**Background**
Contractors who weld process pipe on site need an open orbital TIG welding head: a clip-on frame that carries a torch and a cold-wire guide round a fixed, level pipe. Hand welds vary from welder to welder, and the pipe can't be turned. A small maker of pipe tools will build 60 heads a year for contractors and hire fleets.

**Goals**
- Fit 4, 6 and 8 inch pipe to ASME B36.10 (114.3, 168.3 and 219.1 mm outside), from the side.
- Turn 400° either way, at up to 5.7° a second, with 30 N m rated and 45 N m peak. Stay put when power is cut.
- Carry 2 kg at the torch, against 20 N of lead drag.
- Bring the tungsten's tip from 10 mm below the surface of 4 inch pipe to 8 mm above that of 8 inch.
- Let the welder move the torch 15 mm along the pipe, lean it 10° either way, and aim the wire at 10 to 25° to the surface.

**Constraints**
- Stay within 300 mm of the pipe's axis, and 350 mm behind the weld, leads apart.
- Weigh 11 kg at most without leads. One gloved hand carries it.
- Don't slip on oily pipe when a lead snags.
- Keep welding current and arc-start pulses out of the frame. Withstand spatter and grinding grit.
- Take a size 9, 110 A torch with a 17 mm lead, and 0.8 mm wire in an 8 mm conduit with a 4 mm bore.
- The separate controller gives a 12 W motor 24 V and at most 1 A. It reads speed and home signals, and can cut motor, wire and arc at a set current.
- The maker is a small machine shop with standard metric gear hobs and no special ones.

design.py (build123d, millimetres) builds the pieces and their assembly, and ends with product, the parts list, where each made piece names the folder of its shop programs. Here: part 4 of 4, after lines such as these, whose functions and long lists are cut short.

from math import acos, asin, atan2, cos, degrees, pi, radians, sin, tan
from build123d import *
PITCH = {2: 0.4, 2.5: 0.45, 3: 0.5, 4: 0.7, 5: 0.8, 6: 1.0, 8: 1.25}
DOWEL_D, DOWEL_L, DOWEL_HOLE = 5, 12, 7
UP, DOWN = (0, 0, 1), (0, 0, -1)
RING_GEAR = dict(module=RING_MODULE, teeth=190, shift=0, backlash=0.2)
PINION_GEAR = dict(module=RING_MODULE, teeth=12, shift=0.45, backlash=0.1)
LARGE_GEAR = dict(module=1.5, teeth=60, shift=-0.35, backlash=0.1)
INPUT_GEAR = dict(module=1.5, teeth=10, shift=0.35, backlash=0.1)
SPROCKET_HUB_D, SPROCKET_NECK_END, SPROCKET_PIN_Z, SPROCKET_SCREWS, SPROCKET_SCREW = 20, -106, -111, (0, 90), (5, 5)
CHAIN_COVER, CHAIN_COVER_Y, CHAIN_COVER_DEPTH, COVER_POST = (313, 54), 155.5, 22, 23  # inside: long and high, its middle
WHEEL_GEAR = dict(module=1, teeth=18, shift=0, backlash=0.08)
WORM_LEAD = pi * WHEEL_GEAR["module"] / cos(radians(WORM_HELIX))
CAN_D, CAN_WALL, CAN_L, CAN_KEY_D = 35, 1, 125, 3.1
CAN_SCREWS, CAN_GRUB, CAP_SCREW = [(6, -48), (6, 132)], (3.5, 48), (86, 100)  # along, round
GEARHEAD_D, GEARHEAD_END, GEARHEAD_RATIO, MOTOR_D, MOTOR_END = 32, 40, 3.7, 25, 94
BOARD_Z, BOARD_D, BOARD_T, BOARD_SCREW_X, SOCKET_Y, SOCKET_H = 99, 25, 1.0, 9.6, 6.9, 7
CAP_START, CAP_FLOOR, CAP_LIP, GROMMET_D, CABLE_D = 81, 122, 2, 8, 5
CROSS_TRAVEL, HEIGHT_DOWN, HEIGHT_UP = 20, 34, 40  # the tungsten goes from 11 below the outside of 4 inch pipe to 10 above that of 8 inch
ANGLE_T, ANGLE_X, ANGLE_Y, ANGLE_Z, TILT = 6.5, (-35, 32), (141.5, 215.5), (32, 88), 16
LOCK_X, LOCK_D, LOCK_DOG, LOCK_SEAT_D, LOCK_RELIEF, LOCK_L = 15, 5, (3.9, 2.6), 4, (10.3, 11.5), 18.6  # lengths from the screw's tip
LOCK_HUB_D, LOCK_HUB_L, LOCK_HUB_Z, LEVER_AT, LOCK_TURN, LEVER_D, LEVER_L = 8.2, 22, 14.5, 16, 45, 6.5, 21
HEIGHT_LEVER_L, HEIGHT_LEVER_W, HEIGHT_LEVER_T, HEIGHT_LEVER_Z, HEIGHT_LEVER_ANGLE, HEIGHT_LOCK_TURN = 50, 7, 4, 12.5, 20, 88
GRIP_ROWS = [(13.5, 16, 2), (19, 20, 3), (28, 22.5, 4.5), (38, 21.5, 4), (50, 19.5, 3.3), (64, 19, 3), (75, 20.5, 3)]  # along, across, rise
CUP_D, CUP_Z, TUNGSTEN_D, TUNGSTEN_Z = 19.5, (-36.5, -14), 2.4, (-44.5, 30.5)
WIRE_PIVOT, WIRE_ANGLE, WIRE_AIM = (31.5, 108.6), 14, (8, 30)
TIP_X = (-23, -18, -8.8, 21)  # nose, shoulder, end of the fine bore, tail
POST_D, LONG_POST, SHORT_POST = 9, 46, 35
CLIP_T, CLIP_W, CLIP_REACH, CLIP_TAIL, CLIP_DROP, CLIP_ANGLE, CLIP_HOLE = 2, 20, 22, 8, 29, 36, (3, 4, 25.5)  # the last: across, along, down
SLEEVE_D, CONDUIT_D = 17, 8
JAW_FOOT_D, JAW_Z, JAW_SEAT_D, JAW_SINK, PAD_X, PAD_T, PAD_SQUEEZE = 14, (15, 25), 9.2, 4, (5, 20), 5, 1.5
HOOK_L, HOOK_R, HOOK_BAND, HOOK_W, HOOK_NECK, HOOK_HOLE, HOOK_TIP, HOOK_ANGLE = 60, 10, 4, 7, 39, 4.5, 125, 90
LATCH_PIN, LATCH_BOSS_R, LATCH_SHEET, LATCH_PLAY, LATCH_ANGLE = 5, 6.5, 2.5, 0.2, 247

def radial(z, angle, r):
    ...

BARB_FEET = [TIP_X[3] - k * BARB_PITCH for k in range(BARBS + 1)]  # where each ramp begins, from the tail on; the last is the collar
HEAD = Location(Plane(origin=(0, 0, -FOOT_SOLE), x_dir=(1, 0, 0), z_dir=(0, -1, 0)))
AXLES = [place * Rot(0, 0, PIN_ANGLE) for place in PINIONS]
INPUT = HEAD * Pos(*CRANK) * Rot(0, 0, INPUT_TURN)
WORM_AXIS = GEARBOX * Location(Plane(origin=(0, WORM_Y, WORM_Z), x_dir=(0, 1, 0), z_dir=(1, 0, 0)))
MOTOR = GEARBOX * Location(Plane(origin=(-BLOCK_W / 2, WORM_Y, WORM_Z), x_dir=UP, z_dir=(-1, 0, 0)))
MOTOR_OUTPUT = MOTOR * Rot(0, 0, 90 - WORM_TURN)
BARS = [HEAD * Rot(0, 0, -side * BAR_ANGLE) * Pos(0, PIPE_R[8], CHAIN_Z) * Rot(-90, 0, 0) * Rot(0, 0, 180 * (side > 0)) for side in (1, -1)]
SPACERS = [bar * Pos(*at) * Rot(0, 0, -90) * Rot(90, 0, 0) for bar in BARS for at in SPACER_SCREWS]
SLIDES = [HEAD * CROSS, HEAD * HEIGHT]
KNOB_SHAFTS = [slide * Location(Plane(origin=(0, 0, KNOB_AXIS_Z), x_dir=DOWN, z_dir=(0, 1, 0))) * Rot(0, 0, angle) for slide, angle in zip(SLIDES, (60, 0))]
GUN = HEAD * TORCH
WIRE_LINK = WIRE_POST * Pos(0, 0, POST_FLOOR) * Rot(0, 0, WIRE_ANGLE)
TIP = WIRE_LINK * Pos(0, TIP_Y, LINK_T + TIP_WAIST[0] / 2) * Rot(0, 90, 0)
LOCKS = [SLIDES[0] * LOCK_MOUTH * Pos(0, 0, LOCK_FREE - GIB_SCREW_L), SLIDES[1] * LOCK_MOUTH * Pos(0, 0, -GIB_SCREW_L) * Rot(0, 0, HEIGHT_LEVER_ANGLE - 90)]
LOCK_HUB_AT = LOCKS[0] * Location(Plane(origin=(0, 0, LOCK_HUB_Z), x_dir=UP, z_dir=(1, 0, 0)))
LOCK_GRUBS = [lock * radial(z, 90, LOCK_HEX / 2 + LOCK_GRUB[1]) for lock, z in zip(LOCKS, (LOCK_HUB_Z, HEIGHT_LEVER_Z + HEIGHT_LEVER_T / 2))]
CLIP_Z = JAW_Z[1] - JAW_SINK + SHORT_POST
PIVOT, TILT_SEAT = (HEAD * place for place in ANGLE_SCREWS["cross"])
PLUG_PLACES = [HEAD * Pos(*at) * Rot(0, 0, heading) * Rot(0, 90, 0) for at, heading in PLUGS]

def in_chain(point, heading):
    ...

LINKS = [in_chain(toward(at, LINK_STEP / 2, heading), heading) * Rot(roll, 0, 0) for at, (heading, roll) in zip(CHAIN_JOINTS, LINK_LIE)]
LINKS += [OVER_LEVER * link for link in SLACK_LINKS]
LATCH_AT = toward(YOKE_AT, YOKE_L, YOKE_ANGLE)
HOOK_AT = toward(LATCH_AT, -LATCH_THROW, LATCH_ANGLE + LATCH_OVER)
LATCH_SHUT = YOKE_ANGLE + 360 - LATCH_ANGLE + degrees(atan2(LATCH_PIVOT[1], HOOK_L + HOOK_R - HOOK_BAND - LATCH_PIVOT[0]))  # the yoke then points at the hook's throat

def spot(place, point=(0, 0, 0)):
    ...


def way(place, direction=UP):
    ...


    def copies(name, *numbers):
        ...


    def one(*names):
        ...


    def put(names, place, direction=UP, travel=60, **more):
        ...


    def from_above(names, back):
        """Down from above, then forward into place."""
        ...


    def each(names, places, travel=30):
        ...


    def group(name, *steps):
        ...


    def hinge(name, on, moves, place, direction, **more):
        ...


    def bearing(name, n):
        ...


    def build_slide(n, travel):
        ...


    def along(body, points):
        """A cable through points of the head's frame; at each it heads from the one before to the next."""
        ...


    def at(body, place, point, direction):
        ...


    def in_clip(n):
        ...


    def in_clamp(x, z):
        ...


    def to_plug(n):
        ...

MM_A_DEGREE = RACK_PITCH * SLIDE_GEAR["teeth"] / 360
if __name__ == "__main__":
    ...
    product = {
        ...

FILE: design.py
        "joints": [
            hinge("orbit", "frame", "ring", HEAD, DOWN, range=[-400, 400]),
            hinge("right pinion", "frame", "right axle", AXLES[0], DOWN),
            hinge("left pinion", "frame", "left axle", AXLES[1], DOWN),
            hinge("input", "frame", "input shaft", INPUT, DOWN),
            hinge("worm", "frame", "worm", WORM_AXIS, UP),
            hinge("motor", "frame", "rotor", MOTOR, DOWN),
            {**hinge("cross lock", "ring", "cross lock", LOCKS[0], DOWN, range=[0, LOCK_TURN]), "type": "screw", "pitch": PITCH[LOCK_D]},  # let go at 0, tight on the gib at the other end
            {**hinge("height lock", "torch slide", "height lock", LOCKS[1], UP, range=[0, HEIGHT_LOCK_TURN]), "type": "screw", "pitch": PITCH[LOCK_D]},  # tight on the gib at 0
            {"name": "cross seam", "type": "slide", "on": "ring", "moves": "cross slide", "at": spot(SLIDES[0]), "axis": way(HEAD), "range": [0, CROSS_TRAVEL], "holds_by": ["Gib-1", "Cross rail-1"]},
            # An open spanner, from above or from the front, eases the tilt screw to set the lean and draws it tight again; the screw is no joint of its own
            hinge("lean", "cross slide", "angle", PIVOT, UP, range=[-TILT, TILT], holds_by=one("Slide angle", "Cross rail")),
            {"name": "height", "type": "slide", "on": "angle", "moves": "torch slide", "at": spot(SLIDES[1]), "axis": way(GUN), "range": [-HEIGHT_DOWN, HEIGHT_UP], "after": {"height lock": HEIGHT_LOCK_TURN},
             "holds_by": ["Gib-2", "Height rail-1"]},
            hinge("cross knob", "ring", "cross knob", KNOB_SHAFTS[0], DOWN),
            hinge("height knob", "torch slide", "height knob", KNOB_SHAFTS[1], DOWN),
            # The pivot screw is eased from the front to aim the wire, and drawn tight again: it then holds 2 N m. It is no joint of its own
            hinge("wire aim", "torch slide", "wire guide", WIRE_LINK, UP, range=[a - WIRE_ANGLE for a in WIRE_AIM], holds_by=one("Wire link", "Wire post")),
            hinge("latch", "frame", "latch lever", in_chain(LATCH_AT, 0), UP, slack=True),
            hinge("latch hook", "latch lever", "latch hook", in_chain(HOOK_AT, 0), UP, slack=True),
            *[{**hinge(f"plug {n}", "frame", f"plug {n}", place, UP), "type": "ball", "slack": True} for n, place in enumerate(PLUG_PLACES, 1)],
        ],
        "stops": [
            {"joint": "cross lock", "at": LOCK_TURN, "between": one("Lock screw", "Gib")}, {"joint": "height lock", "at": 0, "between": ["Lock screw-2", "Gib-2"]},
            {"joint": "height lock", "at": HEIGHT_LOCK_TURN, "between": one("Height lever", "Spring plate screw")},
            *[{"joint": "lean", "at": end, "between": one("Tilt screw", "Slide angle")} for end in (-TILT, TILT)],
            *[{"joint": "cross seam", "at": end, "between": ["Stop screw-1", "Cross rail-1"]} for end in (0, CROSS_TRAVEL)],
            *[{"joint": "height", "at": end, "between": ["Stop screw-2", "Height rail-1"]} for end in (-HEIGHT_DOWN, HEIGHT_UP)],
            *[{"joint": "wire aim", "at": a - WIRE_ANGLE, "between": one("Wire link", "Wire post")} for a in WIRE_AIM],
        ],
        "couples": [
            # The pinions stand 82 degrees apart and the ring's throat spans 76: while it passes the right one, the left one drives the ring. Only the right mesh is listed
            {"follows": "right pinion", "drive": "orbit", "ratio": -RING_GEAR["teeth"] / PINION_GEAR["teeth"], "between": one("Ring pinion", "Ring gear")},
            {"follows": "left pinion", "drive": "right pinion", "ratio": 1, "between": one("Sprocket", "Drive sprocket"), "belt": "Roller chain-1"},
            {"follows": "input", "drive": "right pinion", "ratio": -LARGE_GEAR["teeth"] / INPUT_GEAR["teeth"], "between": one("Input shaft", "Large gear")},
            {"follows": "worm", "drive": "input", "ratio": WHEEL_GEAR["teeth"], "between": one("Worm", "Worm wheel")},
            {"follows": "motor", "drive": "worm", "ratio": GEARHEAD_RATIO, "between": one("Gearmotor rotor", "Gearmotor output"), "unit": True},
            {"follows": "cross knob", "drive": "cross seam", "ratio": 1 / MM_A_DEGREE, "between": ["Slide pinion-1", "Cross rack-1"]},
            {"follows": "height knob", "drive": "height", "ratio": 1 / MM_A_DEGREE, "between": ["Slide pinion-2", "Height rack-1"]},
        ],
        # 19 mN m at 6000 rpm through 3.7 x 18 x 6 x 15.8 = 6327:1, at 0.9 x 0.42 x 0.85, and 0.84 for the ring's track: 32 N m and 0.95 rpm.
        # The controller limits the motor to 1 A, 27 mN m: 46 N m. The worm locks itself.
        # A weld asks 10 N m at most. Once the ring runs, the controller trips at 0.4 A, 16 N m, and cuts motor, wire feed and arc: a snagged lead stops the weld before it turns the head or slips in its clamp.
        "drives": [{"joint": "orbit", "by": one("Gearmotor case", "Gearmotor rotor"), "rated": 30, "peak": 45, "speed": 5.7, "brake": False}],
        "tools": [{"on": "Tungsten-1", "at": spot(GUN, (0, 0, TUNGSTEN_Z[0])), "payload_kg": 2}],
        # Supplies, all from the controller and the power source, which stand apart and hold the fuses; the stop button there cuts motor, wire feed and arc.
        #   24 V, 1 A, reversing bridge: Plug-1, motor cable, board socket 1 and 6, suppressor, the motor's two tabs.
        #   24 V, 20 mA: the same cable, socket 3 and 4, a resistor and a 12 V zener, the two Hall switches; their signals A and B return on 2 and 5. The plug's seventh pole earths the cable's screen.
        #   24 V, 10 mA: Plug-2, sensor cable, yellow three-core lead, home sensor.
        #   110 A DC and argon: the braided torch lead. The return is clamped to the pipe. Filler wire 0.8 comes through the conduit.
        "cables": [
            {"d": CABLE_D, "finish": "black rubber", "through": at("frame", MOTOR, (0, SOCKET_Y - 3, BOARD_Z + BOARD_T + SOCKET_H), UP) + at("frame", MOTOR, (0, 0, CAP_FLOOR), UP) + at("frame", MOTOR, (0, 0, CAN_L + CAP_LIP + 1), UP)
                + along("frame", [(-9, 236, 1), (-27, 246, -15), (-11, 250, -37), (23, 235, -27), (58, 220, -22), (82, 218, -27), (99, 228, -43), (105, 234, -75), (122, 225, -87)])[1:-1] + in_clip(1)
                + along("frame", [(131, 218, -87), (156, 205, -90), (170, 180, -92), (183, 149, -95), (196, 126, -100), (215, 102, -106), (238, 73, -112), (266, 50, -119)])[1:] + to_plug(1)},
            {"d": CABLE_D, "finish": "black rubber", "through": along("frame", [(66, 197, -28), (86, 212, -39), (97, 219, -53), (103, 229, -82), (122, 225, -93)])[:-1] + in_clip(2)
                + along("frame", [(131, 218, -93), (152, 201, -101), (166, 175, -105), (180, 143, -105), (193, 124, -104), (208, 101, -101), (233, 74, -99), (259, 46, -100)])[1:] + to_plug(2)},
            {"d": 3, "finish": "yellow plastic", "through": along("frame", [(92, 175, -19), (87, 171.5, -18.6), (79, 173, -18.6), (73, 181, -19), (70, 192, -21), (66, 197, -28)])},
            {"d": SLEEVE_D, "finish": "#d9b866 plastic", "through": at("torch slide", GUN, (GRIP_ROWS[-1][0], 0, GRIP_ROWS[-1][2]), (1, 0, 0))
                + along("ring", [(75, 127, 95), (112, 124, 110), (136, 108, 118), (151, 84, 114), (156, 62, 96), (156, 45, 60), (160, 26, 43), (171, 4, 37)])[1:-1] + in_clamp(CLIP_REACH - SLEEVE_D / 2, JAW_Z[1] + PAD_T - PAD_SQUEEZE + SLEEVE_D / 2)
                + along("ring", [(183, -12, 37), (213, -40, 38), (237, -65, 39), (262, -86, 40), (292, -103, 40)])[1:]},
            {"d": CONDUIT_D, "finish": "#ece8ec plastic", "through": at("wire guide", TIP, (0, 0, BARB_FEET[-1]), UP) + at("wire guide", TIP, (0, 0, TIP_X[3]), UP)
                + along("ring", [(57, 92, 95), (88, 94, 103), (121, 87, 116), (138, 76, 119), (151, 63, 115), (156, 50, 103), (159, 25, 60), (167, 2, 48)])[1:-1] + in_clamp((POST_D + CONDUIT_D) / 2, CLIP_Z - PAD_T + PAD_SQUEEZE - CONDUIT_D / 2)
                + along("ring", [(179, -15, 48), (204, -40, 51), (227, -70, 51), (249, -99, 51)])[1:]},
            {"d": 0.8, "finish": "copper", "through": at("wire guide", TIP, (0, 0, TIP_X[0]), DOWN) + at("wire guide", TIP, (0, 0, TIP_X[0] - 11), DOWN)},
        ],
        "order": [
            {"put": one("Saddle")},
            put(copies("Dowel", 1, 2, 5, 6, 7, 8), HEAD, DOWN),
            *[step for n, bar in enumerate(BARS, 1) for step in (
                group(f"bar {n}", {"put": copies("Saddle bar", n)}, put(copies("Dowel", n + 2), HEAD, DOWN), put(copies("Gripper", 2 * n + 15, 2 * n + 16), bar, DOWN, 10),
                      *[part for k in (2 * n - 1, 2 * n) for part in (group(f"spacer {k}", {"put": copies("Spacer", k)}, put(copies("Gripper", 4 * k - 3, 4 * k - 2), bar, DOWN, 10), put(copies("Gripper", 4 * k - 1, 4 * k), SPACERS[k - 1], DOWN, 10)), put([f"@spacer {k}"], bar, DOWN))],
                      put(copies("Spacer washer", 2 * n - 1, 2 * n), bar), put(copies("Spacer screw", 2 * n - 1, 2 * n), bar), put(copies("Chain eye", n), bar), put(copies("Eye bolt", 2 * n - 1, 2 * n), bar)),
                put([f"@bar {n}"], HEAD, DOWN))],
            put(copies("Bar washer", 1, 2), HEAD), put(copies("Bar bolt", 1, 2), HEAD),
            put(one("Rear arch"), HEAD, DOWN), put(copies("Bar washer", 3, 4), HEAD, DOWN), put(copies("Arch bolt", 1, 2), HEAD, DOWN),
            put(copies("Foot", 1, 2), HEAD, DOWN), put(copies("Foot bolt", 1, 2, 3, 4), HEAD, DOWN, 20),
            put(one("Ring gear"), HEAD), put(one("Cap ring"), HEAD), put(copies("Cap washer", 1, 2, 3, 4, 5), HEAD), put(copies("Cap bolt", 1, 2, 3, 4, 5), HEAD),

            group("double bracket", {"put": one("Double bracket")},
                  put(bearing("Axle bearing", 1), HEAD, DOWN), put(one("Axle spacer"), HEAD, DOWN), put(bearing("Axle bearing", 2), HEAD, DOWN), put(one("Axle circlip"), HEAD, DOWN),
                  put(bearing("Input bearing", 1), HEAD, DOWN), put(one("Input spacer"), HEAD, DOWN), put(bearing("Input bearing", 2), HEAD, DOWN), put(one("Input circlip"), HEAD, DOWN),
                  put(one("Home sensor"), HEAD), put(copies("Sensor screw", 1, 2), HEAD)),
            from_above(["@double bracket"], DOWEL_L),
            group("single bracket", {"put": one("Single bracket")},
                  put(bearing("Axle bearing", 3), HEAD, DOWN), put(["Axle spacer-2"], HEAD, DOWN), put(bearing("Axle bearing", 4), HEAD, DOWN), put(["Axle circlip-2"], HEAD, DOWN)),
            from_above(["@single bracket"], DOWEL_L),
            put(copies("Bracket washer", *range(1, 7)), HEAD, DOWN, 30), put(copies("Bracket bolt", *range(1, 7)), HEAD, DOWN, 30),
            put(one("Handle"), HEAD, DOWN), put(copies("Handle washer", 1, 2), HEAD, DOWN), put(copies("Handle bolt", 1, 2), HEAD, DOWN),
            *[step for n, place in enumerate(AXLES, 1) for step in (
                group(f"axle {n}", {"put": copies("Axle", n)}, put(copies("Ring pinion", n), HEAD), put(copies("Axle pin", n), place, (1, 0, 0), 30)),
                put([f"@axle {n}"], HEAD, UP, 150))],
            put(one("Large gear"), HEAD, DOWN, 90), put(["Axle pin-3"], AXLES[0], (1, 0, 0)), put(one("Axle collar"), HEAD, DOWN, 90), put(["Axle pin-4"], AXLES[1], (-1, 0, 0)),
            put(one("Input shaft"), HEAD, DOWN, 100), put(one("Worm wheel"), HEAD), put(one("Wheel pin"), INPUT, (1, 0, 0), 30),
            group("gear block", {"put": one("Gear block")}, put(bearing("Tail bearing", 1), MOTOR)),
            put(["@gear block"], HEAD), put(copies("Block screw", 1, 2, 3), HEAD),
            group("worm", {"put": one("Worm")}, put(bearing("Worm bearing", 1), MOTOR)),
            put(["@worm"], WORM_AXIS, DOWN, 40, lead=WORM_LEAD, at=spot(WORM_AXIS)), put(one("Motor flange"), MOTOR),
            group("motor", {"put": one("Gearmotor case", "Gearmotor rotor", "Gearmotor output")}, put(one("Drive pin"), MOTOR_OUTPUT, (1, 0, 0), 30), put(one("Encoder magnet"), MOTOR),
                  group("board", {"put": one("Encoder board")}, put(one("Board socket"), MOTOR)), put(["@board"], MOTOR), put(copies("Board screw", 1, 2), MOTOR)),
            put(["@motor"], MOTOR), put(copies("Motor screw", 1, 2), MOTOR, DOWN),
            put(one("Motor can"), MOTOR, UP, 130), *each(copies("Can screw", 1, 2) + one("Can key screw"), [MOTOR * radial(z, a, 0) for z, a in CAN_SCREWS + [CAN_GRUB]], 8),
            group("can cap", {"put": one("Can cap")}, put(one("Grommet"), MOTOR)), put(["@can cap"], MOTOR), *each(one("Can cap screw"), [MOTOR * radial(*CAP_SCREW, 0)]),
            put(one("Block cover"), HEAD), put(copies("Cover screw", 1, 2, 3), HEAD),
            put(copies("Pinion hood", 1, 2), HEAD), put(copies("Hood screw", 1, 2, 3, 4), HEAD), put(one("Gear hood"), HEAD, DOWN), put(copies("Hood screw", 5, 6), HEAD, DOWN),
            put(one("Drive sprocket", "Sprocket"), HEAD, DOWN, 90), put(one("Sprocket pin"), AXLES[0], (1, 0, 0)),
            {"put": one("Roller chain"), "in_place": "wound"},  # laid round the sprockets and closed by its connecting link
            *each(copies("Sprocket screw", 1, 2), [HEAD * radial(0, a, 0) for a in SPROCKET_SCREWS], 6),
            put(copies("Guard post", 1, 2) + ["Short post-2"], HEAD, DOWN, 120), put(one("Chain guard"), HEAD, (0, 1, 0), 90), put(copies("Cover post", 1, 2), HEAD, DOWN), from_above(one("Chain cover"), CHAIN_COVER_DEPTH + 3), put(one("Cable clip"), HEAD, DOWN),
            put(copies("Post washer", 1, 2, 4), HEAD, DOWN), put(copies("Guard screw", 1, 2) + one("Post screw"), HEAD, DOWN, 140),

            put(copies("Dowel", 9, 10), HEAD),
            group("slide base", {"put": one("Slide base")}, put(one("Slide arm"), HEAD), put(copies("Arm screw", 1, 2), HEAD, DOWN)),
            put(["@slide base"], HEAD), put(copies("Base washer", 1, 2), HEAD), put(copies("Base bolt", 1, 2), HEAD),
            group("slides", {"put": one("Slide angle")},
                  put(one("Cross rail"), SLIDES[0]), put(one("Pivot bush", "Tilt washer"), PIVOT), put(one("Pivot bush screw", "Tilt screw"), PIVOT),
                  put(one("Cross rack"), SLIDES[0]), put(copies("Rack screw", 1, 2), SLIDES[0]), *build_slide(1, 60),
                  group("lock hub", {"put": one("Lock hub")}, put(one("Lock lever"), LOCK_HUB_AT, (1, 0, 0))), put(["@lock hub"], LOCKS[0], UP, 30), put(one("Lock hub screw"), LOCK_GRUBS[0], UP, 10),
                  group("height slide", {"put": one("Height rail")}, put(one("Height rack"), SLIDES[1]), put(copies("Rack screw", 3, 4), SLIDES[1]), *build_slide(2, 80),
                        put(one("Spring plate"), LOCKS[1], UP, 20), put(copies("Spring plate screw", 1, 2), LOCKS[1], UP, 20), put(one("Height lever"), LOCKS[1], UP, 20), put(["Lock hub screw-2"], LOCK_GRUBS[1], UP, 10)),
                  put(["@height slide"], SLIDES[1]), put(copies("Rail screw", 1, 2), SLIDES[1], DOWN)),
            put(["@slides"], GUN), put(copies("Shelf screw", 1, 2), GUN, DOWN, 20),
            group("torch", {"put": one("Torch body")}, put(one("Cup gasket"), GUN, DOWN), put(one("Gas lens"), GUN, DOWN), put(one("Cup"), GUN, DOWN)),
            group("torch plate", {"put": one("Torch plate")}, put(one("Wire post"), HEAD), put(copies("Wire post screw", 1, 2), HEAD, DOWN), put(one("Rack guard"), HEAD, DOWN), put(["Plate screw-3"], HEAD),
                  put(one("Wire link"), HEAD), put(one("Pivot washer"), HEAD), put(one("Wave washer"), HEAD), put(one("Pivot screw"), HEAD), put(one("Wire tip"), HEAD), put(one("Wire clamp"), HEAD), put(one("Wire clamp screw"), HEAD),
                  put(one("Torch arm"), HEAD), put(["@torch"], HEAD), put(one("Torch clamp"), HEAD), put(copies("Holder screw", 1, 2, 3, 4), HEAD, DOWN)),
            put(["@torch plate"], HEAD), put(copies("Plate screw", 1, 2), HEAD),
            put(one("Collet"), GUN), put(one("Tungsten"), GUN, UP, 80), put(one("Back cap seal"), GUN), put(one("Back cap"), GUN),
            group("lead jaw", {"put": one("Lead jaw")}, put(one("Lead pad"), HEAD), put(one("Short post"), HEAD)), group("lead clip", {"put": one("Lead clip")}, put(["Lead pad-2"], HEAD, DOWN)),
            put(["@lead jaw"], HEAD), put(["@lead clip"], HEAD), put(one("Lead post"), HEAD), put(one("Lead washer"), HEAD), put(["Post washer-3"], HEAD), put(["Lead bolt-1", "Post bolt-1"], HEAD, UP, 80),
            # Chain, spring and latch come ready linked, and the split ring hangs them in the eye; the plugs come on their cables
            put(one("Clamp spring"), HEAD, DOWN, 100), {"put": copies("Chain link", *range(1, len(LINKS) + 1)), "in_place": "threaded"},
            {"put": one("Split ring"), "in_place": "opened"}, {"put": one("Latch yoke", "Latch lever", "Latch hook"), "in_place": "threaded"},
            put(["Plug-2"], HEAD, DOWN), put(["Plug-1"], HEAD, DOWN),
        ],
        "show": [
            {"move": {"latch": round(LATCH_SHUT), "latch hook": LATCH_ANGLE - HOOK_ANGLE - 360, "height lock": HEIGHT_LOCK_TURN}, "seconds": 0.6},
            {"move": {"cross seam": 10, "lean": 5, "wire aim": 2, "height": -20}, "seconds": 0.9},
            {"move": {"cross lock": LOCK_TURN, "height lock": 0}, "seconds": 0.4},
            {"move": {"orbit": -190}, "seconds": 1.1},
            {"move": {"orbit": 210}, "seconds": 3, "steady": True},
            {"move": {"height lock": HEIGHT_LOCK_TURN}, "seconds": 0.3},
            {"move": {"height": 25}, "seconds": 0.5},
            {"move": {"orbit": 0}, "seconds": 1.1},
        ],
        "stands": False,
        "mounted": copies("Spacer", 1, 2, 3, 4),  # they only rest on the pipe, and the latched chain holds them down
        "spec": {
            "grams": 9000,
            "volts": 24, "watts": 12,
            "loads": [{"on": "Torch body-1", "newtons": 20, "way": way(GUN, (1, 0, 0)), "at": spot(GUN, (GRIP_ROWS[-1][0], 0, 0))}],  # the drag of the leads
            "flows": [{"of": "argon", "bar": 0.1, "in": spot(GUN, (GRIP_ROWS[-1][0] - 2, 0, 0)), "out": spot(GUN, (3.5, 0, CUP_Z[0] + 1)), "bore": 1}],
        },
    }
